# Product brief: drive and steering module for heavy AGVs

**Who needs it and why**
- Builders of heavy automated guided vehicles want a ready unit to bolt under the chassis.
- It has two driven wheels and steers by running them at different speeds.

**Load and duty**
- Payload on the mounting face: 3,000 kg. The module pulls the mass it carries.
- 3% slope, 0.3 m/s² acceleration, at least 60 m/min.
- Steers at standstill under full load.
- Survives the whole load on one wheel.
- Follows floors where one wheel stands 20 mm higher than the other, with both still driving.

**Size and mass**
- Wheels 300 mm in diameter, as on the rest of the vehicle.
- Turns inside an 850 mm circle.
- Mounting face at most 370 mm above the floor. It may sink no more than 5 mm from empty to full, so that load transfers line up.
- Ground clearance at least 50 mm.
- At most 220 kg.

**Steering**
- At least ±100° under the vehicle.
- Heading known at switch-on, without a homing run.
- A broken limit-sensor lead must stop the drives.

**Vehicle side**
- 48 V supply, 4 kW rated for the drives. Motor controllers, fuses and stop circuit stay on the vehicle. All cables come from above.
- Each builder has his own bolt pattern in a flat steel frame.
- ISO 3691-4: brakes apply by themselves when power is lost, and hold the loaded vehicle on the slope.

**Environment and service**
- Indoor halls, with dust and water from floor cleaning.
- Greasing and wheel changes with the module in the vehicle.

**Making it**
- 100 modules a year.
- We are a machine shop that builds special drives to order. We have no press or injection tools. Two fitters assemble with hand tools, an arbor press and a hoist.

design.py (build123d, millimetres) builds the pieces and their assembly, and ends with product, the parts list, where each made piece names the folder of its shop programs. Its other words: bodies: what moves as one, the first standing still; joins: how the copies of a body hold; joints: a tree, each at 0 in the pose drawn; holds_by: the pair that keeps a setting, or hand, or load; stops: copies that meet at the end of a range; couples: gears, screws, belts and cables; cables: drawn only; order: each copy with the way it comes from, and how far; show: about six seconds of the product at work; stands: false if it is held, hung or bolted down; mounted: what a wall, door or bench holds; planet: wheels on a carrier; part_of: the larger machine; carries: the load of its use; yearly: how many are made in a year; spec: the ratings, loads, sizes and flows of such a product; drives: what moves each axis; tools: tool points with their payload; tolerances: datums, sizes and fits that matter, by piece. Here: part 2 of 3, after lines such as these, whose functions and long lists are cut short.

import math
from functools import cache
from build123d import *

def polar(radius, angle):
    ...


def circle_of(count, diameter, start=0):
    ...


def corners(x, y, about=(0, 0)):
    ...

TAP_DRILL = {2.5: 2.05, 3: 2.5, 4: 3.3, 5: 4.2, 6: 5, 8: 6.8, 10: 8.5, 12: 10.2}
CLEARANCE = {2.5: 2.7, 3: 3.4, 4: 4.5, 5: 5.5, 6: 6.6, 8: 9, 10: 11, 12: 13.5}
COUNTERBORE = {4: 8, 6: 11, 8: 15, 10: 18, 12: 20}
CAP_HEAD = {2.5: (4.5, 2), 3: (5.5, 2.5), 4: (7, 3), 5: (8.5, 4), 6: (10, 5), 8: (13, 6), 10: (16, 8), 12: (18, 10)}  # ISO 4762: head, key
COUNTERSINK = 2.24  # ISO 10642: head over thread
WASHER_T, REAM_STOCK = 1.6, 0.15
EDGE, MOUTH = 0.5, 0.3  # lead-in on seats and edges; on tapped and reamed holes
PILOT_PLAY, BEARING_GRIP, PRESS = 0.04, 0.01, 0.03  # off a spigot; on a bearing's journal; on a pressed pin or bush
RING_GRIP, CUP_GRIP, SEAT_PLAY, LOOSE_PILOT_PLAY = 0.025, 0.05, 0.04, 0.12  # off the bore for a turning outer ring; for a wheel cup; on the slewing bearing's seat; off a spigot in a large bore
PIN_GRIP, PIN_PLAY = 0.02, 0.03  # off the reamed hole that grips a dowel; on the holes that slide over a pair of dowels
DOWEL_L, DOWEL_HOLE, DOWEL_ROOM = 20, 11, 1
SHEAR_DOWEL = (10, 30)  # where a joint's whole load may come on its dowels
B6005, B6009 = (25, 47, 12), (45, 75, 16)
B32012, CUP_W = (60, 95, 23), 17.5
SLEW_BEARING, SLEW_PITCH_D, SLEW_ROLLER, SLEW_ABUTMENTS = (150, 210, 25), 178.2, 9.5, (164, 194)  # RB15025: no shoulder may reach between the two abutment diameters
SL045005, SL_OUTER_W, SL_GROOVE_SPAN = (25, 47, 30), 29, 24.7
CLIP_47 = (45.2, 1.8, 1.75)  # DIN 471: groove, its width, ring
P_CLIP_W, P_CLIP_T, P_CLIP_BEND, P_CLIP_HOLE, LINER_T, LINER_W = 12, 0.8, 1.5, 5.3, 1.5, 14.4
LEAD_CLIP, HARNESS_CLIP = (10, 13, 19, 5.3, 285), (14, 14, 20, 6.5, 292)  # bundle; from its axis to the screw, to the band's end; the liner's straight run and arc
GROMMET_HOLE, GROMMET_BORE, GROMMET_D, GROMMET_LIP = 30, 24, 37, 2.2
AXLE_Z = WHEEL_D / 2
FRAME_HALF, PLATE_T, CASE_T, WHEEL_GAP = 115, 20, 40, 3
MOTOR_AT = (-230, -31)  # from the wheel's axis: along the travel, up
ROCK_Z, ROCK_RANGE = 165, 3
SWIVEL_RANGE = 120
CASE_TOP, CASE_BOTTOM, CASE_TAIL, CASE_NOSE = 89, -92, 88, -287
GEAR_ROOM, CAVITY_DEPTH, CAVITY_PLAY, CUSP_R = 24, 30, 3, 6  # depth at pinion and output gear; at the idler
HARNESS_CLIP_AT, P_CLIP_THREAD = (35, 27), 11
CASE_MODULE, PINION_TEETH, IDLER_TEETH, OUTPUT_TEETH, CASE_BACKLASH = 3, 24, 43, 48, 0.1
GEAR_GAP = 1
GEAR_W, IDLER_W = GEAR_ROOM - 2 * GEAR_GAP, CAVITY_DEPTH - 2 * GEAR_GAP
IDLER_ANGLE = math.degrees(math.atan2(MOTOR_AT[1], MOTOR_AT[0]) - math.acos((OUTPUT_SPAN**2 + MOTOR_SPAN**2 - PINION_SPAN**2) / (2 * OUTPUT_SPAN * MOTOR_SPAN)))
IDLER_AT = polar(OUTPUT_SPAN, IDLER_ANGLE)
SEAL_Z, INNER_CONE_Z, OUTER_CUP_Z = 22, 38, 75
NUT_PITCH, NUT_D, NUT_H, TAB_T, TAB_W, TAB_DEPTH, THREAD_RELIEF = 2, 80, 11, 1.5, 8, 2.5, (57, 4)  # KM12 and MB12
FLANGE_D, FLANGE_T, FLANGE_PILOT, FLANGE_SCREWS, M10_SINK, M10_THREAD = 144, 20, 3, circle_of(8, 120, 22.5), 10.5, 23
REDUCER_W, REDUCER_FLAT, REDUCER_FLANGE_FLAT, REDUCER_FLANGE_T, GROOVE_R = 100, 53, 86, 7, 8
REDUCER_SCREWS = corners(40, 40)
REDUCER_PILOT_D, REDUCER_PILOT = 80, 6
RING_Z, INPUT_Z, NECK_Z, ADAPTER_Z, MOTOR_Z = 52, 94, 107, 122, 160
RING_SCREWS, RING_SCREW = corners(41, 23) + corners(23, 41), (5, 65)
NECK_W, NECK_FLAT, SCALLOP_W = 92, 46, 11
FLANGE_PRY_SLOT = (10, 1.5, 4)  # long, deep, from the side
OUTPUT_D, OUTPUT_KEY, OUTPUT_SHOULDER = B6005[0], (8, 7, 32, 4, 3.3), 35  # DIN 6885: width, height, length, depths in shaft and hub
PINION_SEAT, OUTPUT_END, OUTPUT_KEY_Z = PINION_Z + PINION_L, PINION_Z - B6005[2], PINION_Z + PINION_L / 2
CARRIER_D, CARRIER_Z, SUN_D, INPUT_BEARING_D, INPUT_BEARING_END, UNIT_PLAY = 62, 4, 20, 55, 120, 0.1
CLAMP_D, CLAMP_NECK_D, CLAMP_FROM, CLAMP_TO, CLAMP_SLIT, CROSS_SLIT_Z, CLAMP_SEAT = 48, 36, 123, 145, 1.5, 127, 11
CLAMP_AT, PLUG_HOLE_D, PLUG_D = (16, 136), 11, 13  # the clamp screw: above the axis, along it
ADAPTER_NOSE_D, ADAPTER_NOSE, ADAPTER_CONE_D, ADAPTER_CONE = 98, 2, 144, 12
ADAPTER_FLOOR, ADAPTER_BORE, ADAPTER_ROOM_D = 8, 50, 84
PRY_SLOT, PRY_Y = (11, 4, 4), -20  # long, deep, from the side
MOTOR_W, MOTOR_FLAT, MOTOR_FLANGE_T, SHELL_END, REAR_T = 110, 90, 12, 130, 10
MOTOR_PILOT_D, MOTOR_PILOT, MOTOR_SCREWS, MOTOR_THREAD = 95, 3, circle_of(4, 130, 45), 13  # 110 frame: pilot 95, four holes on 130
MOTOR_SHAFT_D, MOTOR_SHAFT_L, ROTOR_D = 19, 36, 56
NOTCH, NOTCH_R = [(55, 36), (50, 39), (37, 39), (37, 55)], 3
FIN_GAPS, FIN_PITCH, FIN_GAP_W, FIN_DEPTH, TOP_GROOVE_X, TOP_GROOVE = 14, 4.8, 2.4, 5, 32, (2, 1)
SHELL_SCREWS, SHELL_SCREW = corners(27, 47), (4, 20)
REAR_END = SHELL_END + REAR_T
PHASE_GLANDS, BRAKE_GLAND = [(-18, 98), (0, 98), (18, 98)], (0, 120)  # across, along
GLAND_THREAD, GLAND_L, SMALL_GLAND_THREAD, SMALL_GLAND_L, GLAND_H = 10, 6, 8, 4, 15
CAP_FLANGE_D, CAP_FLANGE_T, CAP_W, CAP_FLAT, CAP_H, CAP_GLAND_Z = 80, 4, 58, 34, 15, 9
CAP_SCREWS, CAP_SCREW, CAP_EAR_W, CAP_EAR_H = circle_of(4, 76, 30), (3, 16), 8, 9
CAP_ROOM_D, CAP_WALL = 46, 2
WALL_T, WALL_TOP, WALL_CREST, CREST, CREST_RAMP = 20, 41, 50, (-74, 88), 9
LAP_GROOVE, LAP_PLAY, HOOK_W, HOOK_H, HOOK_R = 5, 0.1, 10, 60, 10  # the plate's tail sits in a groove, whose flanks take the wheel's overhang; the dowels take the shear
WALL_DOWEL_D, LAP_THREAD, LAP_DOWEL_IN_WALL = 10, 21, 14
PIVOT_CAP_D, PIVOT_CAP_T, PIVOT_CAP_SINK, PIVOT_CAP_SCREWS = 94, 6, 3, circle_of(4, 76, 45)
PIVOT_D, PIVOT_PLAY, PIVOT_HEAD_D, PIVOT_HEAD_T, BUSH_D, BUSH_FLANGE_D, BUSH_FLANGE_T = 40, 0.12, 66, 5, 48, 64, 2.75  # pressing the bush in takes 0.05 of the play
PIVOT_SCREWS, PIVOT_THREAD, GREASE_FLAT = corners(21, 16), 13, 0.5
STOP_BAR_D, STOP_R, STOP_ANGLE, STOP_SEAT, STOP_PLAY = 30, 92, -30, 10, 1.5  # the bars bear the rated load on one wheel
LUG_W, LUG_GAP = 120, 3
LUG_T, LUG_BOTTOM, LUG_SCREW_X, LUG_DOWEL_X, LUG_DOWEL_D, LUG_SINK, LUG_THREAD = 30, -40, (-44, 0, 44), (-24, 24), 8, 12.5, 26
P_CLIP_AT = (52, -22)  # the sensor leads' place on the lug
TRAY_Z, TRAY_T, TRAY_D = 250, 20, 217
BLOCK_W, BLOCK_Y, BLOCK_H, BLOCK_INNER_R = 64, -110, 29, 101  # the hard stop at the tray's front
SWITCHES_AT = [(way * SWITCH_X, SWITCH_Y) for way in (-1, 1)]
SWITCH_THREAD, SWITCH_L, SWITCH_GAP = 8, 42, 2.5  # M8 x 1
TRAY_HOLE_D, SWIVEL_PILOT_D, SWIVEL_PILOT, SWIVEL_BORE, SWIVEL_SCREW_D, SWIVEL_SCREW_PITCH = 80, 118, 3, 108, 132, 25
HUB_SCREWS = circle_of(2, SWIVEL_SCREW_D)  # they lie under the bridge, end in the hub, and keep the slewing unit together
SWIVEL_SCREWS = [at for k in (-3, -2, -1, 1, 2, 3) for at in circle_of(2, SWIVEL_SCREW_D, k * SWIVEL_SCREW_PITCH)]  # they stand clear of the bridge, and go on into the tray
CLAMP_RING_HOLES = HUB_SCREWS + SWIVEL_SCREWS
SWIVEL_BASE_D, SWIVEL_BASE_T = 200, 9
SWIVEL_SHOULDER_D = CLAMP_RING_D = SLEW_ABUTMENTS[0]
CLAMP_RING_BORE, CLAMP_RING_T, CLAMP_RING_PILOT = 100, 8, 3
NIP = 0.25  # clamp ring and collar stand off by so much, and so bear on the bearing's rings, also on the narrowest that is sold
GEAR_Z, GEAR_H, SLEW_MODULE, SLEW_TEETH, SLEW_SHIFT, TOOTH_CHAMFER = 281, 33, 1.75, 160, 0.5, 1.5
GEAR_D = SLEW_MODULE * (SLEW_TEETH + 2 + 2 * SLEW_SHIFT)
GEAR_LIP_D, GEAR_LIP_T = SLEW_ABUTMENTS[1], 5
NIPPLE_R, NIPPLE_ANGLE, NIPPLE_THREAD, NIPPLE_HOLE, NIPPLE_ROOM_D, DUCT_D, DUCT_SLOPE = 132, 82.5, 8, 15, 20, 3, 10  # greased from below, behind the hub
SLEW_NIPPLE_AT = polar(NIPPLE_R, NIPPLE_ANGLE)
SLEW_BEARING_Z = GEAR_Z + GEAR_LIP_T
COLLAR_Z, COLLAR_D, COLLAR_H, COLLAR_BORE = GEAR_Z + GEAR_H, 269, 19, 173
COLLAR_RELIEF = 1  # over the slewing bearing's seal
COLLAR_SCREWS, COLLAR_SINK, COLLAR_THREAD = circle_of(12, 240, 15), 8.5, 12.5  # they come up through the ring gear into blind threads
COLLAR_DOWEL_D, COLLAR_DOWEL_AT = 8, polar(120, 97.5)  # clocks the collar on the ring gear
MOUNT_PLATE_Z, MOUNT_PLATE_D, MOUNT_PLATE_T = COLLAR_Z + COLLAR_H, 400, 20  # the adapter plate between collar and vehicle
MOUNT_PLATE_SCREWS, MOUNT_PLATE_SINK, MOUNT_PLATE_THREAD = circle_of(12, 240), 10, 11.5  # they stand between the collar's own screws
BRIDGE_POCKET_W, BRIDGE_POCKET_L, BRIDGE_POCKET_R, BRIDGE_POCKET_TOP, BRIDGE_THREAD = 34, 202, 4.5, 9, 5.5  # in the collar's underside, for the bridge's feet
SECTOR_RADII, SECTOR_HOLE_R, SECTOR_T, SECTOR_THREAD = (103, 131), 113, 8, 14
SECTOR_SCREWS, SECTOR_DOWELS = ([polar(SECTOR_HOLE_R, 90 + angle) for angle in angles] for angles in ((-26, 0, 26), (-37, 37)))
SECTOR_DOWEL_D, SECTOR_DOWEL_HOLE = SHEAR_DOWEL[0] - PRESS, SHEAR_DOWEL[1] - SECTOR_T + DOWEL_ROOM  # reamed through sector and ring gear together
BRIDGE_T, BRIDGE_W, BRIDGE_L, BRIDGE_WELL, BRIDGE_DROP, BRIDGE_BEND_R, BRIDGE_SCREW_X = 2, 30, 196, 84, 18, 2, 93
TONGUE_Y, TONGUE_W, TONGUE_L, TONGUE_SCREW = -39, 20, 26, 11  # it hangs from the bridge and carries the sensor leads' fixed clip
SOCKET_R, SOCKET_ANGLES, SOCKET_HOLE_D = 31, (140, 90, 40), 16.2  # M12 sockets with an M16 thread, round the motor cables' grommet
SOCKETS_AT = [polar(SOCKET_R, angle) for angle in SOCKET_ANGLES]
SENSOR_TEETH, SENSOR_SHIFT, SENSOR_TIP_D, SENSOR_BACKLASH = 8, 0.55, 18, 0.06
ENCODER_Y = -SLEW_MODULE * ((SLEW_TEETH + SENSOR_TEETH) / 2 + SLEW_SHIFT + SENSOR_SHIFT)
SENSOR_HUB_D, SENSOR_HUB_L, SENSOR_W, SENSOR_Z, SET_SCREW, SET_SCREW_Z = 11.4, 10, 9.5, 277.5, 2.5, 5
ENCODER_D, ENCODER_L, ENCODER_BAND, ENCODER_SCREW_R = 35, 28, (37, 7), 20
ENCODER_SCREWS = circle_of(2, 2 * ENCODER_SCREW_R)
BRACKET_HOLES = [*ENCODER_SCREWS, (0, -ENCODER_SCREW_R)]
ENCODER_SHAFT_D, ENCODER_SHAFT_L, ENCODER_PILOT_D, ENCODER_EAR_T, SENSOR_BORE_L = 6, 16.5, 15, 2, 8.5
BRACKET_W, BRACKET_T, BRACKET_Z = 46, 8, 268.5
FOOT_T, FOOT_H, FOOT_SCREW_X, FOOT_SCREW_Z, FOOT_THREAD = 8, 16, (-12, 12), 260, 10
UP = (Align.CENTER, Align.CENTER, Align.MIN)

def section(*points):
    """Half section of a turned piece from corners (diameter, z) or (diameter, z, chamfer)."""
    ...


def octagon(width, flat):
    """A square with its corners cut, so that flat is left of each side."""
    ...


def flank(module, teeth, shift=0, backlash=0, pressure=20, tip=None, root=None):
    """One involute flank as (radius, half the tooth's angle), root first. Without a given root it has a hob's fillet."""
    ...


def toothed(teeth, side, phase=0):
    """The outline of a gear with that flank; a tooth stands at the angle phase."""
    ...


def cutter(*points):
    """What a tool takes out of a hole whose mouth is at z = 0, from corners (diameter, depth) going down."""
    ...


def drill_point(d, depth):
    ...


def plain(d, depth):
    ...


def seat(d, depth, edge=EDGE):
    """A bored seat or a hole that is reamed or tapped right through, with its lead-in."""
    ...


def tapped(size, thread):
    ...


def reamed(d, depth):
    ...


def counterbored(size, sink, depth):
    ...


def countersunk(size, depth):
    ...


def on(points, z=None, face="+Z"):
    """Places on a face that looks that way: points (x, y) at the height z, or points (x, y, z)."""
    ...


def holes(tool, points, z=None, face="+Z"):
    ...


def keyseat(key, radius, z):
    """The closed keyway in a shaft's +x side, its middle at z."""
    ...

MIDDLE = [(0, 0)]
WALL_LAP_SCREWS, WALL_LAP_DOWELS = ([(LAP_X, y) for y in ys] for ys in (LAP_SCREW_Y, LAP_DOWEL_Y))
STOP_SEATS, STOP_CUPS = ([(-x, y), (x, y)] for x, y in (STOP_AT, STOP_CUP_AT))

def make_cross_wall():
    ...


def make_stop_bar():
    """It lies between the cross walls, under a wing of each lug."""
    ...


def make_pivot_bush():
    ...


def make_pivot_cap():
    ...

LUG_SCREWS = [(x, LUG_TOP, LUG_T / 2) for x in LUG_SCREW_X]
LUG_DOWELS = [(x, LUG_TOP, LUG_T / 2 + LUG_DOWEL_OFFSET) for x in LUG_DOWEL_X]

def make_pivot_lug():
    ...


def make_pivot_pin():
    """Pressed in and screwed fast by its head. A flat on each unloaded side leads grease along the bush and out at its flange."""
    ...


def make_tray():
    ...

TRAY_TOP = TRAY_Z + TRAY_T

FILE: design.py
def make_swivel_hub():
    pilot, journal, shoulder = SWIVEL_PILOT_D - LOOSE_PILOT_PLAY, SLEW_BEARING[0] - BEARING_GRIP, SLEW_BEARING_Z - TRAY_TOP
    top = shoulder + SLEW_BEARING[2] - NIP
    with BuildPart() as hub:
        revolve(section((SWIVEL_BORE, -SWIVEL_PILOT, 1), (pilot, -SWIVEL_PILOT, EDGE), (pilot, 0), (SWIVEL_BASE_D, 0, EDGE), (SWIVEL_BASE_D, SWIVEL_BASE_T, EDGE), (SWIVEL_SHOULDER_D, SWIVEL_BASE_T),
                        (SWIVEL_SHOULDER_D, shoulder), (journal, shoulder), (journal, top, 1), (SWIVEL_BORE, top, EDGE)), Axis.Z)
        holes(plain(CLEARANCE[10], top), SWIVEL_SCREWS, top)
        holes(tapped(10, M10_THREAD), HUB_SCREWS, top)
    return hub.part


def make_clamp_ring():
    pilot = SWIVEL_BORE - 2 * PILOT_PLAY
    with BuildPart() as ring:
        revolve(section((CLAMP_RING_BORE, -CLAMP_RING_PILOT, 1), (pilot, -CLAMP_RING_PILOT, EDGE), (pilot, 0), (CLAMP_RING_D, 0), (CLAMP_RING_D, CLAMP_RING_T, 1), (CLAMP_RING_BORE, CLAMP_RING_T, 1)), Axis.Z)
        holes(countersunk(10, CLAMP_RING_T), CLAMP_RING_HOLES, CLAMP_RING_T)
    return ring.part


BRACKET_REACH = BLOCK_Y - ENCODER_Y
BRACKET_FOOT_SCREWS = [(x, BRACKET_REACH - FOOT_T, FOOT_SCREW_Z - BRACKET_Z) for x in FOOT_SCREW_X]


def make_encoder_bracket():
    """About the encoder's axis; z = 0 is the face that the encoder hangs from."""
    with BuildPart() as bracket:
        with BuildSketch():
            Circle(BRACKET_W / 2)
            Rectangle(BRACKET_W, BRACKET_REACH, align=(Align.CENTER, Align.MIN))
        extrude(amount=BRACKET_T)
        with Locations((0, BRACKET_REACH, 0)):
            Box(BRACKET_W, FOOT_T, FOOT_H, align=(Align.CENTER, Align.MAX, Align.MAX))
        holes(seat(ENCODER_PILOT_D, BRACKET_T), MIDDLE, 0, "-Z")
        holes(seat(2.5, BRACKET_T, MOUTH), BRACKET_HOLES, 0, "-Z")
        holes(plain(CLEARANCE[5], FOOT_T), BRACKET_FOOT_SCREWS, face="-Y")
    return bracket.part


SET_SCREW_AT = (0, -SENSOR_HUB_D / 2, SET_SCREW_Z)


def make_encoder_pinion():
    with BuildPart() as pinion:
        revolve(section((0, 0), (SENSOR_HUB_D, 0, MOUTH), (SENSOR_HUB_D, SENSOR_HUB_L), (0, SENSOR_HUB_L)), Axis.Z)
        extrude(Pos(0, 0, SENSOR_HUB_L) * toothed(SENSOR_TEETH, flank(SLEW_MODULE, SENSOR_TEETH, SENSOR_SHIFT, SENSOR_BACKLASH, tip=SENSOR_TIP_D / 2)), SENSOR_W)
        holes(reamed(ENCODER_SHAFT_D, SENSOR_BORE_L), MIDDLE, 0, "-Z")
        holes(plain(SET_SCREW, SENSOR_HUB_D / 2), [SET_SCREW_AT], face="-Y")
    return pinion.part


# ---- The ring that is bolted to the vehicle
DUCT = Rot(0, 0, NIPPLE_ANGLE) * Pos(SLEW_BEARING[1] / 2, 0, GEAR_LIP_T + SLEW_BEARING[2] / 2) * Rot(0, DUCT_SLOPE - 90, 0)  # drilled from the bore, at the bearing's grease groove
DUCT_L = (NIPPLE_R - SLEW_BEARING[1] / 2) / math.cos(math.radians(DUCT_SLOPE))


def make_ring_gear():
    with BuildPart() as gear:
        extrude(toothed(SLEW_TEETH, flank(SLEW_MODULE, SLEW_TEETH, SLEW_SHIFT, SENSOR_BACKLASH)), GEAR_H)
        revolve(section((GEAR_D - 2 * TOOTH_CHAMFER, GEAR_H), (GEAR_D + 2 * TOOTH_CHAMFER, GEAR_H - 2 * TOOTH_CHAMFER), (GEAR_D + 2 * TOOTH_CHAMFER, GEAR_H)), Axis.Z, mode=Mode.SUBTRACT)
        holes(seat(SLEW_BEARING[1] + SEAT_PLAY, GEAR_H - GEAR_LIP_T), MIDDLE, GEAR_H)
        holes(plain(GEAR_LIP_D, GEAR_LIP_T), MIDDLE, GEAR_LIP_T)
        holes(counterbored(8, COLLAR_SINK, GEAR_H), COLLAR_SCREWS, 0, "-Z")
        holes(tapped(6, SECTOR_THREAD), SECTOR_SCREWS, 0, "-Z")
        holes(reamed(SECTOR_DOWEL_D, SECTOR_DOWEL_HOLE), SECTOR_DOWELS, 0, "-Z")
        holes(reamed(COLLAR_DOWEL_D - PIN_GRIP, DOWEL_HOLE), [COLLAR_DOWEL_AT], GEAR_H)
        holes(tapped(6, NIPPLE_THREAD), [SLEW_NIPPLE_AT], 0, "-Z")
        holes(cutter((TAP_DRILL[6], 0), *drill_point(TAP_DRILL[6], NIPPLE_HOLE)), [SLEW_NIPPLE_AT], 0, "-Z")
        with Locations(DUCT * Pos(0, 0, 1)):
            add(plain(DUCT_D, DUCT_L + 1), mode=Mode.SUBTRACT)
    return gear.part


BRIDGE_SCREWS = [(-BRIDGE_SCREW_X, 0), (BRIDGE_SCREW_X, 0)]


def bridge_pockets():
    with BuildSketch() as pockets:
        RectangleRounded(BRIDGE_POCKET_L, BRIDGE_POCKET_W, BRIDGE_POCKET_R)
    return pockets.sketch


def make_collar():
    """It holds the slewing bearing's outer ring down in the ring gear, and carries the adapter plate on its top."""
    pilot, foot = SLEW_BEARING[1] - PILOT_PLAY, GEAR_LIP_T + SLEW_BEARING[2] - GEAR_H
    with BuildPart() as collar:
        revolve(section((GEAR_LIP_D, foot), (pilot, foot, EDGE), (pilot, NIP), (COLLAR_D, NIP, EDGE), (COLLAR_D, COLLAR_H, 1), (COLLAR_BORE, COLLAR_H, 1), (COLLAR_BORE, foot + COLLAR_RELIEF, EDGE),
                        (GEAR_LIP_D, foot + COLLAR_RELIEF)), Axis.Z)
        extrude(Pos(0, 0, foot) * bridge_pockets(), BRIDGE_POCKET_TOP - foot, mode=Mode.SUBTRACT)
        holes(tapped(8, COLLAR_THREAD), COLLAR_SCREWS, NIP, "-Z")
        holes(tapped(4, BRIDGE_THREAD), BRIDGE_SCREWS, BRIDGE_POCKET_TOP, "-Z")
        holes(tapped(8, MOUNT_PLATE_THREAD), MOUNT_PLATE_SCREWS, COLLAR_H)
        holes(reamed(COLLAR_DOWEL_D, DOWEL_HOLE), [COLLAR_DOWEL_AT], NIP, "-Z")
    return collar.part


def make_adapter_plate():
    """Blank: the vehicle's frame bears on its top, and the vehicle's builder drills and taps it for his own bolts, between the twelve screws."""
    with BuildPart() as plate:
        revolve(section((COLLAR_BORE, 0, EDGE), (MOUNT_PLATE_D, 0, EDGE), (MOUNT_PLATE_D, MOUNT_PLATE_T, 1), (COLLAR_BORE, MOUNT_PLATE_T, 1)), Axis.Z)
        holes(counterbored(8, MOUNT_PLATE_SINK, MOUNT_PLATE_T), MOUNT_PLATE_SCREWS, MOUNT_PLATE_T)
    return plate.part


def make_stop_sector():
    """The limit switches' target; each end lies flat on the tray's block at the end of the swivel."""
    with BuildPart() as sector:
        with BuildSketch():
            Circle(SECTOR_RADII[1])
            Circle(SECTOR_RADII[0], mode=Mode.SUBTRACT)
            with Locations(SLEW_NIPPLE_AT):  # room for the grease gun
                Circle(NIPPLE_ROOM_D / 2, mode=Mode.SUBTRACT)
            for way in (-1, 1):
                with Locations(Rot(0, 0, way * SWIVEL_RANGE) * Pos(way * BLOCK_W / 2, 0)):
                    Rectangle(GEAR_D, GEAR_D, align=(Align.MAX if way > 0 else Align.MIN, Align.CENTER), mode=Mode.SUBTRACT)
        extrude(amount=SECTOR_T)
        holes(countersunk(6, SECTOR_T), SECTOR_SCREWS, 0, "-Z")
        holes(seat(SECTOR_DOWEL_D, SECTOR_T, MOUTH), SECTOR_DOWELS, 0, "-Z")
    return sector.part


def bridge_floor():
    """Round behind, where the sockets stand; in front it narrows to the tongue."""
    x, y, root = BRIDGE_WELL / 2 - BRIDGE_BEND_R, BRIDGE_W / 2, TONGUE_Y + BRIDGE_BEND_R
    with BuildSketch() as floor:
        with BuildLine():
            Polyline((-x, y), (-x, -y), (-TONGUE_W / 2, root), (TONGUE_W / 2, root), (x, -y), (x, y))
            ThreePointArc((x, y), (0, math.hypot(x, y)), (-x, y))
        make_face()
    return floor.sketch


TONGUE_HOLE = (0, TONGUE_Y, -TONGUE_SCREW)


def make_socket_bridge():
    """A hat section with a wider floor; z = 0 is the floor's underside. The vehicle's motor cables go down through its middle."""
    t, well, end = BRIDGE_T, BRIDGE_WELL / 2, BRIDGE_L / 2
    half = [(well + t, 0), (well + t, BRIDGE_DROP), (end, BRIDGE_DROP), (end, BRIDGE_DROP + t), (well, BRIDGE_DROP + t), (well, t)]
    with BuildPart() as bridge:
        with BuildSketch(Plane.XZ) as hat:
            Polygon(*half, *[(-x, z) for x, z in reversed(half)], align=None)
            for bends, radius in (((half[0], half[4]), BRIDGE_BEND_R + t), ((half[1], half[5]), BRIDGE_BEND_R)):
                fillet([v for v in hat.vertices() if any(math.dist((abs(v.X), v.Y), p) < 0.01 for p in bends)], radius)
        extrude(amount=BRIDGE_W / 2, both=True)
        extrude(bridge_floor(), t, dir=(0, 0, 1))
        with BuildSketch(Plane.YZ) as tongue:
            Polygon((0, 0), (0, t), (TONGUE_Y - t, t), (TONGUE_Y - t, -TONGUE_L), (TONGUE_Y, -TONGUE_L), (TONGUE_Y, 0), align=None)
            for corner, radius in (((TONGUE_Y - t, t), BRIDGE_BEND_R + t), ((TONGUE_Y, 0), BRIDGE_BEND_R)):
                fillet([v for v in tongue.vertices() if math.dist((v.X, v.Y), corner) < 0.01], radius)
        extrude(amount=TONGUE_W / 2, both=True)
        holes(plain(GROMMET_HOLE, t), MIDDLE, t)
        holes(plain(SOCKET_HOLE_D, t), SOCKETS_AT, t)
        holes(plain(CLEARANCE[4], t), BRIDGE_SCREWS, BRIDGE_DROP + t)
        holes(plain(CLEARANCE[5], t), [TONGUE_HOLE], face="+Y")
    return bridge.part


# ---- Bought parts
def hex_key(size, depth, z):
    with Locations((0, 0, z - depth)):
        add(Solid.extrude(Face(Wire.make_polygon([Vector(p) for p in circle_of(6, size / math.cos(math.pi / 6))])), (0, 0, depth)), mode=Mode.SUBTRACT)


def shank(size, length):
    return (0, -length), (size, -length, min(0.12 * size, 0.6))


def cap_screw(size, length, washer=0):
    """ISO 4762; with washer, a captive washer of that diameter lies under the head (DIN 6900)."""
    (head, key), lift = CAP_HEAD[size], WASHER_T if washer else 0
    under = [(washer, 0), (washer, lift), (head, lift)] if washer else [(head, 0)]
    with BuildPart() as screw:
        revolve(section(*shank(size, length - lift), (size, 0), *under, (head, lift + size, size / 10), (0, lift + size)), Axis.Z)
        hex_key(key, 0.55 * size, lift + size)
    return screw.part


def countersunk_screw(size, length):
    with BuildPart() as screw:
        revolve(section(*shank(size, length), (size, (1 - COUNTERSINK) * size / 2), (COUNTERSINK * size, 0), (0, 0)), Axis.Z)
        hex_key({5: 3, 6: 4, 8: 5, 10: 6}[size], 0.44 * size, 0)
    return screw.part


def set_screw(size, length):
    with BuildPart() as screw:
        revolve(section(*shank(size, length), (size, 0), (0, 0)), Axis.Z)
        hex_key(size / 2, 0.5 * size, 0)
    return screw.part


def pin(d, length, edge):
    with BuildPart() as rod:
        revolve(section((0, 0), (d, 0, edge), (d, length, edge), (0, length)), Axis.Z)
    return rod.part


def hexagon(across, z, height):
    with BuildPart() as nut:
        revolve(section((0, z), (1.16 * across, z, 0.07 * across), (1.16 * across, z + height, 0.07 * across), (0, z + height)), Axis.Z)
        with BuildSketch(Plane.XY.offset(z)):
            RegularPolygon(across / 2, 6, major_radius=False)
        extrude(amount=height, mode=Mode.INTERSECT)
    return nut.part


def nut(size, across, height):
    with BuildPart() as thin_nut:
        add(hexagon(across, 0, height))
        holes(plain(size, height), MIDDLE, height)
    return thin_nut.part


def ball_row(bore, outside, width, play=0):
    """The balls of a bearing, drawn as one ring"""
    with BuildPart() as row:
        with Locations((0, 0, width / 2)):
            Torus((bore + outside) / 4, 0.135 * (outside - bore) + play)
    return row.part


@cache
def ball_inner(bore, outside, width):
    rim = bore + 0.27 * (outside - bore)
    with BuildPart() as ring:
        revolve(section((bore, 0, EDGE), (rim, 0), (rim, width), (bore, width, EDGE)), Axis.Z)
        add(ball_row(bore, outside, width))
    return ring.part


@cache
def ball_outer(bore, outside, width):
    """With its two seals, which stand back from the faces."""
    lip, rim = bore + 0.27 * (outside - bore) + 0.2, outside - 0.27 * (outside - bore)
    with BuildPart() as ring:
        revolve(section((lip, MOUTH), (rim, MOUTH), (rim, 0), (outside, 0, EDGE), (outside, width, EDGE), (rim, width), (rim, width - MOUTH), (lip, width - MOUTH)), Axis.Z)
        add(ball_row(bore, outside, width, 0.05), mode=Mode.SUBTRACT)
    return ring.part


CUP_TRACK, CONE_TRACK = (80.4, 90.4), (66, 73)  # diameters of a 32012's raceways at their ends


def taper_cup():
    with BuildPart() as cup:
        revolve(section((CUP_TRACK[0], 0), (B32012[1], 0, 1), (B32012[1], CUP_W), (CUP_TRACK[1], CUP_W)), Axis.Z)
    return cup.part


def taper_cone():
    """The inner ring with its cage of rollers, drawn as one cone"""
    bore, _, width = B32012
    track = lambda z: CUP_TRACK[0] + (CUP_TRACK[1] - CUP_TRACK[0]) * z / CUP_W - 0.08
    with BuildPart() as cone:
        revolve(section((bore, 0, EDGE), (CONE_TRACK[0] + 2, 0), (CONE_TRACK[0] + 2, 3), (track(1.5), 1.5), (track(CUP_W - 1), CUP_W - 1), (CONE_TRACK[1] + 5, CUP_W + 1), (CONE_TRACK[1] + 5, width), (bore, width, 1.5)), Axis.Z)
    return cone.part


SLEW_SEAL, SLEW_SEAL_T, SLEW_GROOVE = (168, 188), 2, (3.5, 0.9)


def slew_outer():
    """With its two seals, and the groove and holes that take grease to the rollers."""
    (_, outside, width), pitch, h, (lip, rim), (groove_w, groove_depth) = SLEW_BEARING, SLEW_PITCH_D + 0.5, 0.707 * SLEW_ROLLER, SLEW_SEAL, SLEW_GROOVE
    with BuildPart() as ring:
        revolve(section((pitch + 2 * h, width / 2), (pitch, width / 2 - h), (pitch, SLEW_SEAL_T), (lip, SLEW_SEAL_T), (lip, MOUTH), (rim, MOUTH), (rim, 0), (outside, 0, 1.25),
                        (outside, (width - groove_w) / 2), (outside - 2 * groove_depth, (width - groove_w) / 2), (outside - 2 * groove_depth, width / 2)), Axis.Z)
        mirror(about=Plane.XY.offset(width / 2))
        with Locations((0, 0, width / 2)):
            Cylinder(1, outside, rotation=(90, 0, 0), mode=Mode.SUBTRACT)
    return ring.part


def slew_inner():
    """The row of crossed rollers is drawn as one ridge"""
    (bore, _, width), pitch, h, land, step = SLEW_BEARING, SLEW_PITCH_D, 0.707 * SLEW_ROLLER, SLEW_SEAL[0] - 0.2, SLEW_SEAL_T + 0.2
    with BuildPart() as ring:
        revolve(section((bore, width / 2), (bore, 0, 1.25), (land, 0), (land, step), (pitch - 0.5, step), (pitch - 0.5, width / 2 - h), (pitch, width / 2 - h), (pitch + 2 * h, width / 2)), Axis.Z)
        mirror(about=Plane.XY.offset(width / 2))
    return ring.part


SL_TRACKS, SL_ROW = (33, 42), (5, 14)  # of an SL045005: diameters inside and outside its rollers; where a row begins and ends


def roller_inner():
    """Each row of rollers is drawn as one ridge"""
    (bore, _, width), (rim, track), (start, end) = SL045005, SL_TRACKS, SL_ROW
    with BuildPart() as ring:
        revolve(section((bore, width / 2), (bore, 0, EDGE), (rim, 0), (rim, start), (track, start), (track, end), (rim, end), (rim, width / 2)), Axis.Z)
        mirror(about=Plane.XY.offset(width / 2))
    return ring.part


def roller_outer():
    """With its two seals and its grooves for the circlips."""
    (_, outside, width), (groove_d, groove_w, _), lip, track, (start, end) = SL045005, CLIP_47, SL_TRACKS[0] + 0.2, SL_TRACKS[1] + 0.05, SL_ROW
    face, groove = (width - SL_OUTER_W) / 2, (width - SL_GROOVE_SPAN) / 2
    with BuildPart() as ring:
        revolve(section((lip, width / 2), (lip, end + 0.1), (track, end + 0.1), (track, start - 0.1), (lip, start - 0.1), (lip, face + MOUTH), (track, face + MOUTH), (track, face), (outside, face, MOUTH),
                        (outside, groove), (groove_d, groove), (groove_d, groove + groove_w), (outside, groove + groove_w), (outside, width / 2)), Axis.Z)
        mirror(about=Plane.XY.offset(width / 2))
    return ring.part


def shaft_seal(shaft, outside, width):
    """Air side on z = 0; the lip is drawn as it sits on the shaft."""
    case = [(0.93, 0), (1, 0.1), (1, 0.9), (0.93, 1), (0.76, 1), (0.72, 0.95), (0.72, 0.28)]
    lip = [(0.3, 0.28), (0.25, 0.42), (0.3, 0.56), (0.36, 0.8), (0.3, 0.95), (0.23, 0.95), (0, 0.72), (0.205, 0.28), (0.22, 0)]
    with BuildPart() as seal:
        revolve(section(*[(shaft + a * (outside - shaft), b * width) for a, b in case], *[(shaft + 2 * a * width, b * width) for a, b in lip]), Axis.Z)
    return seal.part


def circlip(clip, back, lug, gap):
    """Sprung into its groove; back is its width opposite the gap, lug at the gap."""
    groove, _, thickness = clip
    with BuildPart() as ring:
        with BuildSketch():
            Circle(groove / 2 + lug)
            Rectangle(gap + 9, groove, align=(Align.CENTER, Align.MAX), mode=Mode.INTERSECT)
            with Locations((0, 0.2 * back)):
                Circle(groove / 2 + 0.8 * back)
            Circle(groove / 2, mode=Mode.SUBTRACT)
            Rectangle(gap, groove, align=(Align.CENTER, Align.MAX), mode=Mode.SUBTRACT)
            with Locations(*[(side * (gap / 2 + 2.2), -math.sqrt((groove / 2 + lug / 2) ** 2 - (gap / 2 + 2.2) ** 2)) for side in (-1, 1)]):
                Circle(1, mode=Mode.SUBTRACT)
        extrude(amount=thickness)
    return ring.part


def parallel_key(key):
    with BuildPart() as bar:
        with BuildSketch():
            SlotOverall(key[2], key[0])
        extrude(amount=key[1])
        chamfer(bar.edges().group_by(Axis.Z)[-1], MOUTH)
    return bar.part


def lock_nut():
    with BuildPart() as ring:
        revolve(section((B32012[0], 0), (NUT_D, 0, 3), (NUT_D, NUT_H, EDGE), (B32012[0], NUT_H)), Axis.Z)
        with PolarLocations(NUT_D / 2, 4, 45):
            Box(6, 7, NUT_H, align=UP, mode=Mode.SUBTRACT)
    return ring.part


def tab_washer():
    with BuildPart() as washer:
        with BuildSketch():
            Circle(NUT_D / 2 - 3.5)
            with PolarLocations(NUT_D / 2 - 2, 16):
                Rectangle(8, 6.5)
            Circle(B32012[0] / 2 + 0.1, mode=Mode.SUBTRACT)
            with Locations((B32012[0] / 2, 0)):
                Rectangle(2 * TAB_DEPTH - 0.4, TAB_W - 0.2)
        extrude(amount=TAB_T)
    return washer.part


def reducer_outline():
    """The grooves let a driver reach the flange screws."""
    with BuildSketch() as outline:
        add(octagon(REDUCER_W, REDUCER_FLAT))
        with Locations(*REDUCER_SCREWS):
            Circle(GROOVE_R, mode=Mode.SUBTRACT)
    return outline.sketch


def pry_slot(slot, x, y, z):
    with BuildSketch(Plane.XY.offset(z)) as notch:
        with Locations((x, y)):
            RectangleRounded(2 * slot[2], slot[0], 3)
    return notch.sketch


def reducer_housing():
    pilot = REDUCER_PILOT_D - PILOT_PLAY
    with BuildPart() as housing:
        extrude(octagon(REDUCER_W, REDUCER_FLANGE_FLAT), REDUCER_FLANGE_T)
        extrude(reducer_outline(), RING_Z)
        revolve(section((0, -REDUCER_PILOT), (pilot, -REDUCER_PILOT, EDGE), (pilot, 0), (0, 0)), Axis.Z)
        holes(plain(OUTPUT_SHOULDER + UNIT_PLAY, RING_Z + REDUCER_PILOT), MIDDLE, RING_Z)
        holes(plain(CARRIER_D, RING_Z - CARRIER_Z), MIDDLE, RING_Z)
        extrude(pry_slot(FLANGE_PRY_SLOT, -REDUCER_W / 2, 0, 0), FLANGE_PRY_SLOT[1], mode=Mode.SUBTRACT)
        holes(plain(CLEARANCE[6], REDUCER_FLANGE_T), REDUCER_SCREWS, REDUCER_FLANGE_T)
        holes(tapped(RING_SCREW[0], RING_THREAD), RING_SCREWS, RING_Z)
    return housing.part


RING_THREAD = RING_SCREW[1] - (NECK_Z - RING_Z) + 2


def internal_gear():
    """The reducer's black middle, whose teeth aren't drawn"""
    with BuildPart() as ring:
        extrude(Pos(0, 0, RING_Z) * reducer_outline(), INPUT_Z - RING_Z)
        holes(plain(CARRIER_D, INPUT_Z - RING_Z), MIDDLE, INPUT_Z)
        holes(plain(CLEARANCE[5], INPUT_Z - RING_Z), RING_SCREWS, INPUT_Z)
    return ring.part


def input_housing():
    with BuildPart() as housing:
        extrude(Pos(0, 0, INPUT_Z) * octagon(REDUCER_W, REDUCER_FLAT), NECK_Z - INPUT_Z)
        with BuildSketch(Plane.XY.offset(NECK_Z)):
            add(octagon(NECK_W, NECK_FLAT))
            for x, y in RING_SCREWS:  # scallops for the screw heads
                SlotCenterPoint((1.2 * x, 1.2 * y), (x, y), SCALLOP_W, mode=Mode.SUBTRACT)
        extrude(amount=ADAPTER_Z - NECK_Z)
        holes(plain(INPUT_BEARING_D, ADAPTER_Z - NECK_Z), MIDDLE, ADAPTER_Z)
        holes(plain(CLAMP_NECK_D, NECK_Z - INPUT_Z), MIDDLE, NECK_Z)
        holes(plain(CLEARANCE[5], NECK_Z - INPUT_Z), RING_SCREWS, NECK_Z)
    return housing.part


PLUG_AT = (-MOTOR_W / 2, *CLAMP_AT)


def motor_adapter():
    spigot, cone_z, floor, recess = INPUT_BEARING_D - PILOT_PLAY, ADAPTER_Z + ADAPTER_NOSE, ADAPTER_Z + ADAPTER_FLOOR, MOTOR_Z - MOTOR_PILOT - 1
    with BuildPart() as adapter:
        revolve(section((ADAPTER_BORE, INPUT_BEARING_END), (spigot, INPUT_BEARING_END, EDGE), (spigot, ADAPTER_Z), (ADAPTER_NOSE_D, ADAPTER_Z), (ADAPTER_NOSE_D, cone_z), (ADAPTER_CONE_D, cone_z + ADAPTER_CONE),
                        (ADAPTER_CONE_D, MOTOR_Z), (MOTOR_PILOT_D, MOTOR_Z, EDGE), (MOTOR_PILOT_D, recess), (ADAPTER_ROOM_D, recess), (ADAPTER_ROOM_D, floor), (ADAPTER_BORE, floor)), Axis.Z)
        extrude(octagon(MOTOR_W, MOTOR_FLAT), MOTOR_Z, mode=Mode.INTERSECT)
        holes(tapped(6, MOTOR_THREAD), MOTOR_SCREWS, MOTOR_Z)
        holes(plain(PLUG_HOLE_D, MOTOR_W / 2), [PLUG_AT], face="-X")
        extrude(pry_slot(PRY_SLOT, -MOTOR_W / 2, PRY_Y, MOTOR_Z), -PRY_SLOT[1], mode=Mode.SUBTRACT)
    return adapter.part


def output_carrier():
    """The reducer's keyed shaft; its bearings and both planet stages are drawn as one drum"""
    shaft, drum, start, end = OUTPUT_D + BEARING_GRIP, CARRIER_D - PILOT_PLAY, CARRIER_Z + UNIT_PLAY, INPUT_Z - UNIT_PLAY
    with BuildPart() as carrier:
        revolve(section((0, OUTPUT_END), (shaft, OUTPUT_END, 1), (shaft, PINION_SEAT), (OUTPUT_SHOULDER, PINION_SEAT, EDGE), (OUTPUT_SHOULDER, start), (drum, start), (drum, end, EDGE), (0, end)), Axis.Z)
        holes(plain(SUN_D + 1, SUN_D), MIDDLE, end)
        add(keyseat(OUTPUT_KEY, OUTPUT_D / 2, OUTPUT_KEY_Z), mode=Mode.SUBTRACT)
    return carrier.part


CLAMP_SCREW_AT = (-CLAMP_SEAT, *CLAMP_AT)

def input_sun():
    """The reducer's input, with the slit hub that clamps the motor's shaft; its teeth and bearing are drawn plain"""
    tip, journal, start, end, half = INPUT_Z - SUN_D + 1, INPUT_BEARING_D - PILOT_PLAY, NECK_Z + UNIT_PLAY, INPUT_BEARING_END - UNIT_PLAY, CLAMP_D / 2
    with BuildPart() as sun:
        revolve(section((0, tip), (SUN_D, tip, EDGE), (SUN_D, start), (journal, start), (journal, end, EDGE), (CLAMP_NECK_D, end), (CLAMP_NECK_D, CLAMP_FROM), (CLAMP_D, CLAMP_FROM, EDGE), (CLAMP_D, CLAMP_TO, EDGE), (0, CLAMP_TO)), Axis.Z)
        holes(seat(MOTOR_SHAFT_D, CLAMP_TO - CLAMP_FROM), MIDDLE, CLAMP_TO)
        with Locations((0, 0, CROSS_SLIT_Z)):
            Box(CLAMP_D, CLAMP_D, CLAMP_SLIT, align=(Align.CENTER, Align.MIN, Align.MIN), mode=Mode.SUBTRACT)
            Box(CLAMP_SLIT, CLAMP_D, CLAMP_TO - CROSS_SLIT_Z, align=(Align.CENTER, Align.MIN, Align.MIN), mode=Mode.SUBTRACT)
        holes(cutter((COUNTERBORE[6], 0), (COUNTERBORE[6], half - CLAMP_SEAT), (CLEARANCE[6], half - CLAMP_SEAT), (CLEARANCE[6], half), (6, half), (6, CLAMP_D)), [(-half, *CLAMP_AT)], face="-X")
    return sun.part


def motor_flange():
    pilot = MOTOR_PILOT_D - PILOT_PLAY
    with BuildPart() as flange:
        extrude(octagon(MOTOR_W, MOTOR_FLAT), MOTOR_FLANGE_T)
        revolve(section((0, -MOTOR_PILOT), (pilot, -MOTOR_PILOT, EDGE), (pilot, 0), (0, 0)), Axis.Z)
        holes(plain(MOTOR_SHAFT_D + PILOT_PLAY, MOTOR_FLANGE_T + MOTOR_PILOT), MIDDLE, MOTOR_FLANGE_T)
        holes(plain(CLEARANCE[6], MOTOR_FLANGE_T), MOTOR_SCREWS, MOTOR_FLANGE_T)
    return flange.part


def motor_outline():
    """The square with its corners notched for the flange screws."""
    with BuildSketch() as outline:
        Polygon(*[(i * x, j * y) for i, j in corners(1, 1) for x, y in NOTCH[:: i * j]], align=None)
        fillet([v for v in outline.vertices() if math.dist((abs(v.X), abs(v.Y)), NOTCH[2]) < 0.01], NOTCH_R)
    return outline.sketch


GLAND_HOLES, CAP_GLAND_AT = [(x, MOTOR_W / 2, z) for x, z in (*PHASE_GLANDS, BRAKE_GLAND)], (0, CAP_W / 2, CAP_GLAND_Z)
SHELL_THREAD = SHELL_SCREW[1] - REAR_T + 2


def motor_shell():
    """Stator and brake are drawn as one with it"""
    with BuildPart() as shell:
        with BuildSketch(Plane.XY.offset(MOTOR_FLANGE_T)):
            add(motor_outline())
            with GridLocations(MOTOR_W, FIN_PITCH, 2, FIN_GAPS):
                SlotOverall(2 * FIN_DEPTH, FIN_GAP_W, mode=Mode.SUBTRACT)
            with Locations(*corners(TOP_GROOVE_X, MOTOR_W / 2)):
                Rectangle(TOP_GROOVE[0], 2 * TOP_GROOVE[1], mode=Mode.SUBTRACT)
            Circle(ROTOR_D / 2 + EDGE, mode=Mode.SUBTRACT)
        extrude(amount=SHELL_END - MOTOR_FLANGE_T)
        holes(tapped(SHELL_SCREW[0], SHELL_THREAD), SHELL_SCREWS, SHELL_END)
        holes(plain(GLAND_THREAD, GLAND_L), GLAND_HOLES, face="+Y")
    return shell.part


def motor_rear_plate():
    with BuildPart() as plate:
        extrude(Pos(0, 0, SHELL_END) * motor_outline(), REAR_T)
        holes(plain(MOTOR_SHAFT_D + PILOT_PLAY, REAR_T), MIDDLE, REAR_END)
        holes(plain(CLEARANCE[4], REAR_T), SHELL_SCREWS, REAR_END)
        holes(plain(CAP_SCREW[0], REAR_T), CAP_SCREWS, REAR_END)
    return plate.part


def encoder_cap():
    """Its four screws stand on ears beside it."""
    with BuildPart() as cap:
        Cylinder(CAP_FLANGE_D / 2, CAP_FLANGE_T, align=UP)
        extrude(octagon(CAP_W, CAP_FLAT), CAP_H)
        with BuildSketch():
            for x, y in CAP_SCREWS:
                SlotCenterPoint((0.75 * x, 0.75 * y), (x, y), CAP_EAR_W)
        extrude(amount=CAP_EAR_H)
        holes(plain(CAP_ROOM_D, CAP_H - CAP_WALL), MIDDLE, 0, "-Z")
        holes(plain(CLEARANCE[3], CAP_EAR_H), CAP_SCREWS, CAP_EAR_H)
        holes(plain(SMALL_GLAND_THREAD, SMALL_GLAND_L), [CAP_GLAND_AT], face="+Y")
    return cap.part


def motor_shaft():
    """With its rotor, drawn as a plain drum"""
    shaft, start, end = MOTOR_SHAFT_D - BEARING_GRIP, MOTOR_FLANGE_T + UNIT_PLAY, SHELL_END - UNIT_PLAY
    with BuildPart() as rotor:
        revolve(section((0, -MOTOR_SHAFT_L), (shaft, -MOTOR_SHAFT_L, 1), (shaft, start), (ROTOR_D, start, EDGE), (ROTOR_D, end, EDGE), (shaft, end), (shaft, REAR_END, EDGE), (0, REAR_END)), Axis.Z)
    return rotor.part


def gland(thread, across, bore, length):
    with BuildPart() as body:
        revolve(section((0, -length), (thread, -length, EDGE), (thread, GLAND_H - 5), (across - 0.6, GLAND_H - 5), (across - 0.6, GLAND_H, 2.5), (0, GLAND_H)), Axis.Z)
        add(hexagon(across, 0, 4))
        add(hexagon(across, 5, 6))
        holes(plain(bore, GLAND_H + length), MIDDLE, GLAND_H)
    return body.part


def grease_nipple():
    with BuildPart() as nipple:
        revolve(section((0, -5.5), (6, -5.5, EDGE), (6, 3.5), (4.5, 4.5), (4.5, 6), (6.5, 7.5), (6.5, 8.5), (4, 10.5), (0, 10.5)), Axis.Z)
        add(hexagon(7, 0, 3.5))
        holes(plain(1.5, 16), MIDDLE, 10.5)
    return nipple.part


def access_plug():
    with BuildPart() as plug:
        revolve(section((PLUG_HOLE_D - 2, -6), (PLUG_HOLE_D + 0.3, -6, EDGE), (PLUG_HOLE_D + 0.3, 0), (PLUG_D, 0), (PLUG_D, 1.2, 0.6), (0, 1.2), (0, 0), (PLUG_HOLE_D - 2, 0)), Axis.Z)
    return plug.part


def grommet():
    """z = 0 is the top of the sheet."""
    top, under = GROMMET_LIP, -BRIDGE_T - GROMMET_LIP
    with BuildPart() as ring:
        revolve(section((GROMMET_BORE, under, EDGE), (GROMMET_D, under, 0.8), (GROMMET_D, -BRIDGE_T), (GROMMET_HOLE, -BRIDGE_T), (GROMMET_HOLE, 0), (GROMMET_D, 0), (GROMMET_D, top, 0.8), (GROMMET_BORE, top, EDGE)), Axis.Z)
    return ring.part


def encoder_body():
    """A cover, a wider band above it, and a seam under the flange."""
    (band, band_end), pilot, seam = ENCODER_BAND, ENCODER_PILOT_D - PILOT_PLAY, -ENCODER_EAR_T
    with BuildPart() as body:
        revolve(section((0, -ENCODER_L), (ENCODER_D, -ENCODER_L, 1), (ENCODER_D, -band_end), (band, -band_end, MOUTH), (band, seam - EDGE), (ENCODER_D, seam - EDGE), (ENCODER_D, seam), (band, seam), (band, 0),
                        (pilot, 0), (pilot, 3, EDGE), (0, 3)), Axis.Z)
        holes(plain(CAP_HEAD[2.5][0] + EDGE, band_end), ENCODER_SCREWS, seam)
        with BuildSketch():
            SlotCenterToCenter(2 * ENCODER_SCREWS[0][0], 5.5)
        extrude(amount=-ENCODER_EAR_T)
        holes(plain(CLEARANCE[2.5], ENCODER_EAR_T), ENCODER_SCREWS, 0)
        holes(plain(ENCODER_SHAFT_D + 0.04, 15), MIDDLE, 3)
    return body.part


def encoder_shaft():
    """The flat takes the pinion's set screw."""
    with BuildPart() as shaft:
        revolve(section((0, -11.9), (ENCODER_SHAFT_D - BEARING_GRIP, -11.9), (ENCODER_SHAFT_D - BEARING_GRIP, ENCODER_SHAFT_L, EDGE), (0, ENCODER_SHAFT_L)), Axis.Z)
        with Locations((0, 0.5 - ENCODER_SHAFT_D / 2, ENCODER_SHAFT_L)):
            Box(ENCODER_SHAFT_D, 1, 7, align=(Align.CENTER, Align.MAX, Align.MAX), mode=Mode.SUBTRACT)
    return shaft.part


def proximity_switch():
    with BuildPart() as switch:
        revolve(section((0, -SWITCH_L), (SWITCH_THREAD, -SWITCH_L, MOUTH), (SWITCH_THREAD, 1 - SWITCH_L), (SWITCH_THREAD - 1, 1 - SWITCH_L), (SWITCH_THREAD - 1, 6 - SWITCH_L), (SWITCH_THREAD, 6.5 - SWITCH_L),
                        (SWITCH_THREAD, 0, MOUTH), (0, 0)), Axis.Z)
    return switch.part


def panel_socket():
    with BuildPart() as socket:
        revolve(section((0, -13), (12, -13, 1), (12, -4), (16, -4), (16, 10, EDGE), (12, 10), (12, 1), (8, 1), (8, 9), (0, 9)), Axis.Z)
        add(hexagon(19, -4, 4))
    return socket.part


def phase_plug():
    """The lead enters at z = 0."""
    with BuildPart() as plug:
        revolve(section((0, 3), (11, 3), (11, 0), (15, 0, 1), (15, 22), (13, 24), (13, 34, 1.5), (8, 34), (8, 24), (0, 24)), Axis.Z)
    return plug.part


BRAKE_POLE_X = 2.1


def brake_plug():
    with BuildPart() as plug:
        Box(11, 7, 10, align=UP)
        with Locations((-BRAKE_POLE_X, 0, 10), (BRAKE_POLE_X, 0, 10)):
            Box(3.8, 4, 8, align=UP)
        with Locations((7, 0, 3)):  # the latch
            Box(1.5, 4, 12, align=UP)
            Box(3, 4, 3, align=(Align.MAX, Align.CENTER, Align.MIN))
    return plug.part


def signal_plug():
    with BuildPart() as plug:
        revolve(section((0, 0), (8, 0), (11, 5), (11, 14), (13, 14, EDGE), (13, 21, EDGE), (10, 21), (10, 26), (0, 26)), Axis.Z)
    return plug.part


P_CLIP_LEGS = 2 * P_CLIP_T + 0.2


def clip_axis(clip):
    return clip[0] / 2 + LINER_T + P_CLIP_T


def p_clip_band(clip):
    """The leads run along y, and the screw is at +x."""
    (_, screw, end, _, _), axis = clip, clip_axis(clip)
    loop, bend, upper = axis - P_CLIP_T / 2, P_CLIP_BEND + P_CLIP_T / 2, P_CLIP_LEGS - P_CLIP_T / 2
    fall = math.degrees(math.asin((axis - upper - bend) / (loop + bend)))
    bend_x = polar(loop + bend, fall)[0]
    with BuildPart() as band:
        with BuildLine(Plane.XZ) as path:
            Line((end, P_CLIP_T / 2), (0, P_CLIP_T / 2))
            CenterArc((0, axis), loop, -90, -270 - fall)
            CenterArc((bend_x, upper + bend), bend, 180 - fall, 90 + fall)
            Line((bend_x, upper), (end, upper))
        with BuildSketch(Plane(origin=(end, 0, P_CLIP_T / 2), x_dir=(0, 1, 0), z_dir=(-1, 0, 0))):
            Rectangle(P_CLIP_W, P_CLIP_T)
        sweep(path=path.line)
        holes(plain(P_CLIP_HOLE, P_CLIP_LEGS), [(screw, 0)], P_CLIP_LEGS)
        fillet(band.edges().filter_by(Axis.Z).group_by(Axis.X)[-1], 0.4 * P_CLIP_W)
    return band.part


def p_clip_liner(clip):
    *_, run, arc = clip
    with BuildPart() as liner:
        with BuildSketch(Plane.YZ) as channel:  # it grips the band's edges
            with Locations((0, LINER_T / 2)):
                Rectangle(LINER_W, 2 * P_CLIP_T + LINER_T)
            with Locations((0, P_CLIP_T / 2)):
                Rectangle(P_CLIP_W + 0.1, P_CLIP_T + 0.1, mode=Mode.SUBTRACT)
            with Locations((0, -0.5)):
                Rectangle(P_CLIP_W - 4, 1.2, mode=Mode.SUBTRACT)
        extrude(amount=run)
        revolve(channel.sketch, Axis((0, 0, clip_axis(clip)), (0, 1, 0)), arc)
        split(bisect_by=Plane.XY)
    return liner.part


def marker_tag(lead):
    """A marker tie, pulled tight round a lead that runs along z."""
    with BuildPart() as tag:
        with BuildSketch():
            Circle(lead / 2 + 1)
            Circle(lead / 2, mode=Mode.SUBTRACT)
        extrude(amount=1.25, both=True)
        with BuildSketch(Plane.XZ.offset(lead / 2 + 0.2)):
            with Locations((5, 6)):
                RectangleRounded(15, 20, 2)
        extrude(amount=0.8)
        with BuildSketch(Plane.XZ.offset(lead / 2 + 0.2)):  # its head, and what is left of its tail
            RectangleRounded(4.5, 4.5, 1)
        extrude(amount=4)
        with BuildSketch(Plane.XZ.offset(lead / 2 + 0.2)):
            Rectangle(1, 2.5)
        extrude(amount=6)
    return tag.part


# ---- Where things stand. All is drawn for the drive with its motor in front; the other is the same, turned half round.
SIDES = [Rot(0, 0, 0), Rot(0, 0, 180)]
FLIP = Rot(0, 180, 0)


def spin(angle):
    return Rot(0, 0, angle)


def lift(z):
    return Pos(0, 0, z)


def meshed(phase, teeth, other_teeth, toward):
    """The angle of a gear that lies in the direction toward and meshes with one at the angle phase."""
    return toward + 180 - (180 - teeth * (toward - phase)) / other_teeth


def aimed(at, way):
    return Location(Plane(origin=at, x_dir=Vector(0, 1, 0).cross(Vector(way)), z_dir=way))


IDLER_PHASE = meshed(0, PINION_TEETH, IDLER_TEETH, math.degrees(math.atan2(IDLER_AT[1] - MOTOR_AT[1], IDLER_AT[0] - MOTOR_AT[0])))
WHEEL_PHASE = meshed(IDLER_PHASE, IDLER_TEETH, OUTPUT_TEETH, IDLER_ANGLE + 180)
CASE = Location(Plane(origin=(-FRAME_HALF - PLATE_T, 0, AXLE_Z), x_dir=(0, 1, 0), z_dir=(1, 0, 0)))
IDLER = CASE * Pos(*IDLER_AT)
SPINDLE = CASE * lift(-CASE_T) * FLIP
WHEEL = CASE * spin(WHEEL_PHASE) * lift(-CASE_T) * FLIP
REDUCER = CASE * Pos(*MOTOR_AT, PLATE_T)
MOTOR = REDUCER * lift(MOTOR_Z)
WALL = Location(Plane(origin=(0, -CASE_TAIL, ROCK_Z), x_dir=(1, 0, 0), z_dir=(0, -1, 0)))
LUG = WALL * lift(-LUG_GAP - LUG_T)
PLATE_CLIP = CASE * Pos(*HARNESS_CLIP_AT, PLATE_T)
TRAY, ENCODER = lift(TRAY_Z), Pos(0, ENCODER_Y, BRACKET_Z)
SENSOR_PHASE = 180 / SENSOR_TEETH
SENSOR_TURN = spin(SENSOR_PHASE)
SENSOR = Pos(0, ENCODER_Y, SENSOR_Z) * SENSOR_TURN
BRIDGE_Z = COLLAR_Z + BRIDGE_POCKET_TOP - BRIDGE_DROP - BRIDGE_T
LUG_CLIP = LUG * Location(Plane(origin=P_CLIP_AT, x_dir=(0, 1, 0), z_dir=(0, 0, -1)))
BRIDGE_CLIP = Location(Plane(origin=(0, TONGUE_Y, BRIDGE_Z - TONGUE_SCREW - LEAD_CLIP[1]), x_dir=(0, 0, 1), z_dir=(0, 1, 0)))
LEAD_CLIPS = [LUG_CLIP, BRIDGE_CLIP]
SOCKET_PLACES = [Pos(*at, BRIDGE_Z) * spin(angle + 30) for at, angle in zip(SOCKETS_AT, SOCKET_ANGLES)]
CLAMP_RING_Z = SLEW_BEARING_Z + SLEW_BEARING[2]
SWITCH_Z = GEAR_Z - SECTOR_T - SWITCH_GAP
IDLER_BEARING, IDLER_GEAR = IDLER * lift(-SL045005[2]), IDLER * spin(IDLER_PHASE) * lift(-GEAR_GAP - IDLER_W)
OUTPUT_BEARINGS = [CASE, CASE * lift(-CAVITY_DEPTH - B6009[2])]
WHEEL_BEARINGS = [SPINDLE * lift(INNER_CONE_Z + B32012[2]) * FLIP, SPINDLE * lift(OUTER_CUP_Z)]
ON_SHAFT = Rot(0, 90, 0)  # a key in a shaft's +x side

# The leads' loose ends: where each plug starts, and the way that it points
PHASE_D, BRAKE_LEAD_D, BRAKE_CORE_D, SIGNAL_D, SWITCH_LEAD_D = 5.5, 4, 1.6, 5, 4
PHASE_PLUGS = [((202, -248, 228), (1, 0, -0.2)), ((198, -214, 190), (0.7, 0, -0.7)), ((210, -222, 221), (1, 0, -0.2))]
BRAKE_PLUG, SIGNAL_PLUG = ((241, -248, 184), (0.85, 0, -0.5)), ((275, -232, 176), (0.85, 0, -0.5))
BRAKE_SHEATH_END = ((222, -246, 201), (0.7, 0, -0.7))
TAGS = [((180, -248, 226), (1, 0, 0.25)), ((178, -228, 211), (1, 0, -0.3)), ((178, -214, 223), (1, 0, 0.1))]


def both(piece, *places):
    """A copy at each place, for both drives."""
    return [side * at * piece for side in SIDES for at in places]


def each(piece, *places):
    return [at * piece for at in places]


def through(frame, points, z=None, face="+Z", down=0):
    """Places for screws or pins in a pattern of holes, sunk by down."""
    return [frame * at * lift(-down) for at in on(points, z, face)]


if __name__ == "__main__":
    dowel_8, dowel_10, sunk_6x20 = pin(8, DOWEL_L, 0.8), pin(10, DOWEL_L, 1), countersunk_screw(6, 20)
    shear_dowel, half_in = pin(*SHEAR_DOWEL, 1), DOWEL_L / 2
    sunk_5x16, nipple = countersunk_screw(5, 16), grease_nipple()
    assembly = Compound(children=[
        lift(COLLAR_Z) * make_collar(),  # Collar-1
        lift(MOUNT_PLATE_Z) * make_adapter_plate(),  # Adapter plate-1
        *each(cap_screw(8, 20), *on(MOUNT_PLATE_SCREWS, MOUNT_PLATE_Z + MOUNT_PLATE_T - MOUNT_PLATE_SINK)),  # Adapter plate screw
        lift(GEAR_Z) * make_ring_gear(),  # Ring gear-1
        lift(GEAR_Z - SECTOR_T) * make_stop_sector(),  # Stop sector-1
        lift(BRIDGE_Z) * make_socket_bridge(),  # Socket bridge-1
        lift(SLEW_BEARING_Z) * slew_outer(),  # Slewing bearing outer ring-1
        lift(SLEW_BEARING_Z) * slew_inner(),  # Slewing bearing inner ring-1
        *each(cap_screw(8, 35), *on(COLLAR_SCREWS, GEAR_Z + COLLAR_SINK, "-Z")),  # Collar screw
        Pos(*COLLAR_DOWEL_AT, COLLAR_Z - half_in) * dowel_8,  # Collar dowel-1
        *each(nipple, *on([SLEW_NIPPLE_AT], GEAR_Z, "-Z")),  # Slewing nipple
        *each(sunk_6x20, *on(SECTOR_SCREWS, GEAR_Z - SECTOR_T, "-Z")),  # Sector screw
        *each(shear_dowel, *on(SECTOR_DOWELS, GEAR_Z - SECTOR_T)),  # Sector dowel
        *each(cap_screw(4, 6), *on(BRIDGE_SCREWS, BRIDGE_Z + BRIDGE_DROP, "-Z")),  # Bridge screw
        *each(panel_socket(), *SOCKET_PLACES),  # Sensor socket
        *each(nut(16, 19, 3), *[at * lift(BRIDGE_T) for at in SOCKET_PLACES]),  # Socket nut
        lift(BRIDGE_Z + BRIDGE_T) * grommet(),  # Grommet-1
        lift(TRAY_TOP) * make_swivel_hub(),  # Swivel hub-1
        lift(CLAMP_RING_Z) * make_clamp_ring(),  # Clamp ring-1
        *each(countersunk_screw(10, 65), *on(SWIVEL_SCREWS, CLAMP_RING_Z + CLAMP_RING_T)),  # Swivel screw
        *each(countersunk_screw(10, 25), *on(HUB_SCREWS, CLAMP_RING_Z + CLAMP_RING_T)),  # Hub screw
        TRAY * make_tray(),  # Tray-1
        *both(make_pivot_lug(), LUG),  # Pivot lug
        *both(make_pivot_pin(), LUG),  # Pivot pin
        *both(sunk_5x16, *through(LUG, PIVOT_SCREWS, -PIVOT_HEAD_T, "-Z")),  # Pivot pin screw
        *both(cap_screw(12, 30), *through(LUG, LUG_SCREWS, face="+Y", down=LUG_SINK - TRAY_T)),  # Lug screw
        *both(dowel_8, *through(LUG, LUG_DOWELS, face="+Y", down=half_in)),  # Lug dowel
        *each(p_clip_band(LEAD_CLIP), *LEAD_CLIPS),  # P-clip band
        *each(p_clip_liner(LEAD_CLIP), *LEAD_CLIPS),  # P-clip liner
        *each(cap_screw(5, 12, 10), *[at * Pos(LEAD_CLIP[1], 0, P_CLIP_LEGS) for at in LEAD_CLIPS]),  # P-clip screw
        BRIDGE_CLIP * Pos(LEAD_CLIP[1], 0, -BRIDGE_T) * FLIP * nut(5, 8, 4.7),  # P-clip nut-1
        ENCODER * make_encoder_bracket(),  # Encoder bracket-1
        *each(cap_screw(5, 16), *through(ENCODER, BRACKET_FOOT_SCREWS, face="-Y")),  # Bracket screw
        ENCODER * encoder_body(),  # Swivel encoder-1
        ENCODER * SENSOR_TURN * encoder_shaft(),  # Swivel encoder shaft-1
        *each(cap_screw(2.5, 8), *through(ENCODER, ENCODER_SCREWS, -ENCODER_EAR_T, "-Z")),  # Encoder screw
        SENSOR * make_encoder_pinion(),  # Encoder pinion-1
        SENSOR * Pos(0, -ENCODER_SHAFT_D / 2 - 2.5, SET_SCREW_Z) * Rot(90, 0, 0) * set_screw(SET_SCREW, 3),  # Pinion set screw-1
        *each(proximity_switch(), *on(SWITCHES_AT, SWITCH_Z)),  # Limit switch
        *each(nut(SWITCH_THREAD, 13, 4), *on(SWITCHES_AT, TRAY_Z, "-Z")),  # Switch nut
        *both(make_cross_wall(), WALL),  # Cross wall
        *both(make_pivot_bush(), WALL),  # Pivot bush
        *both(make_pivot_cap(), WALL * lift(WALL_T - PIVOT_CAP_SINK)),  # Pivot cap
        *both(sunk_6x20, *through(WALL, PIVOT_CAP_SCREWS, WALL_T - PIVOT_CAP_SINK + PIVOT_CAP_T)),  # Pivot cap screw
        *both(nipple, WALL * lift(WALL_T - PIVOT_CAP_SINK + PIVOT_CAP_T)),  # Grease nipple
        *both(make_stop_bar(), *through(WALL, STOP_SEATS[:1], 0, "-Z", STOP_SEAT - EDGE / 2)),  # Stop bar
        *both(cap_screw(8, 35, 16), *through(WALL, WALL_LAP_SCREWS, WALL_T)),  # Lap screw
        *both(shear_dowel, *through(WALL, WALL_LAP_DOWELS, LAP_GROOVE, "-Z", LAP_DOWEL_IN_WALL)),  # Lap dowel
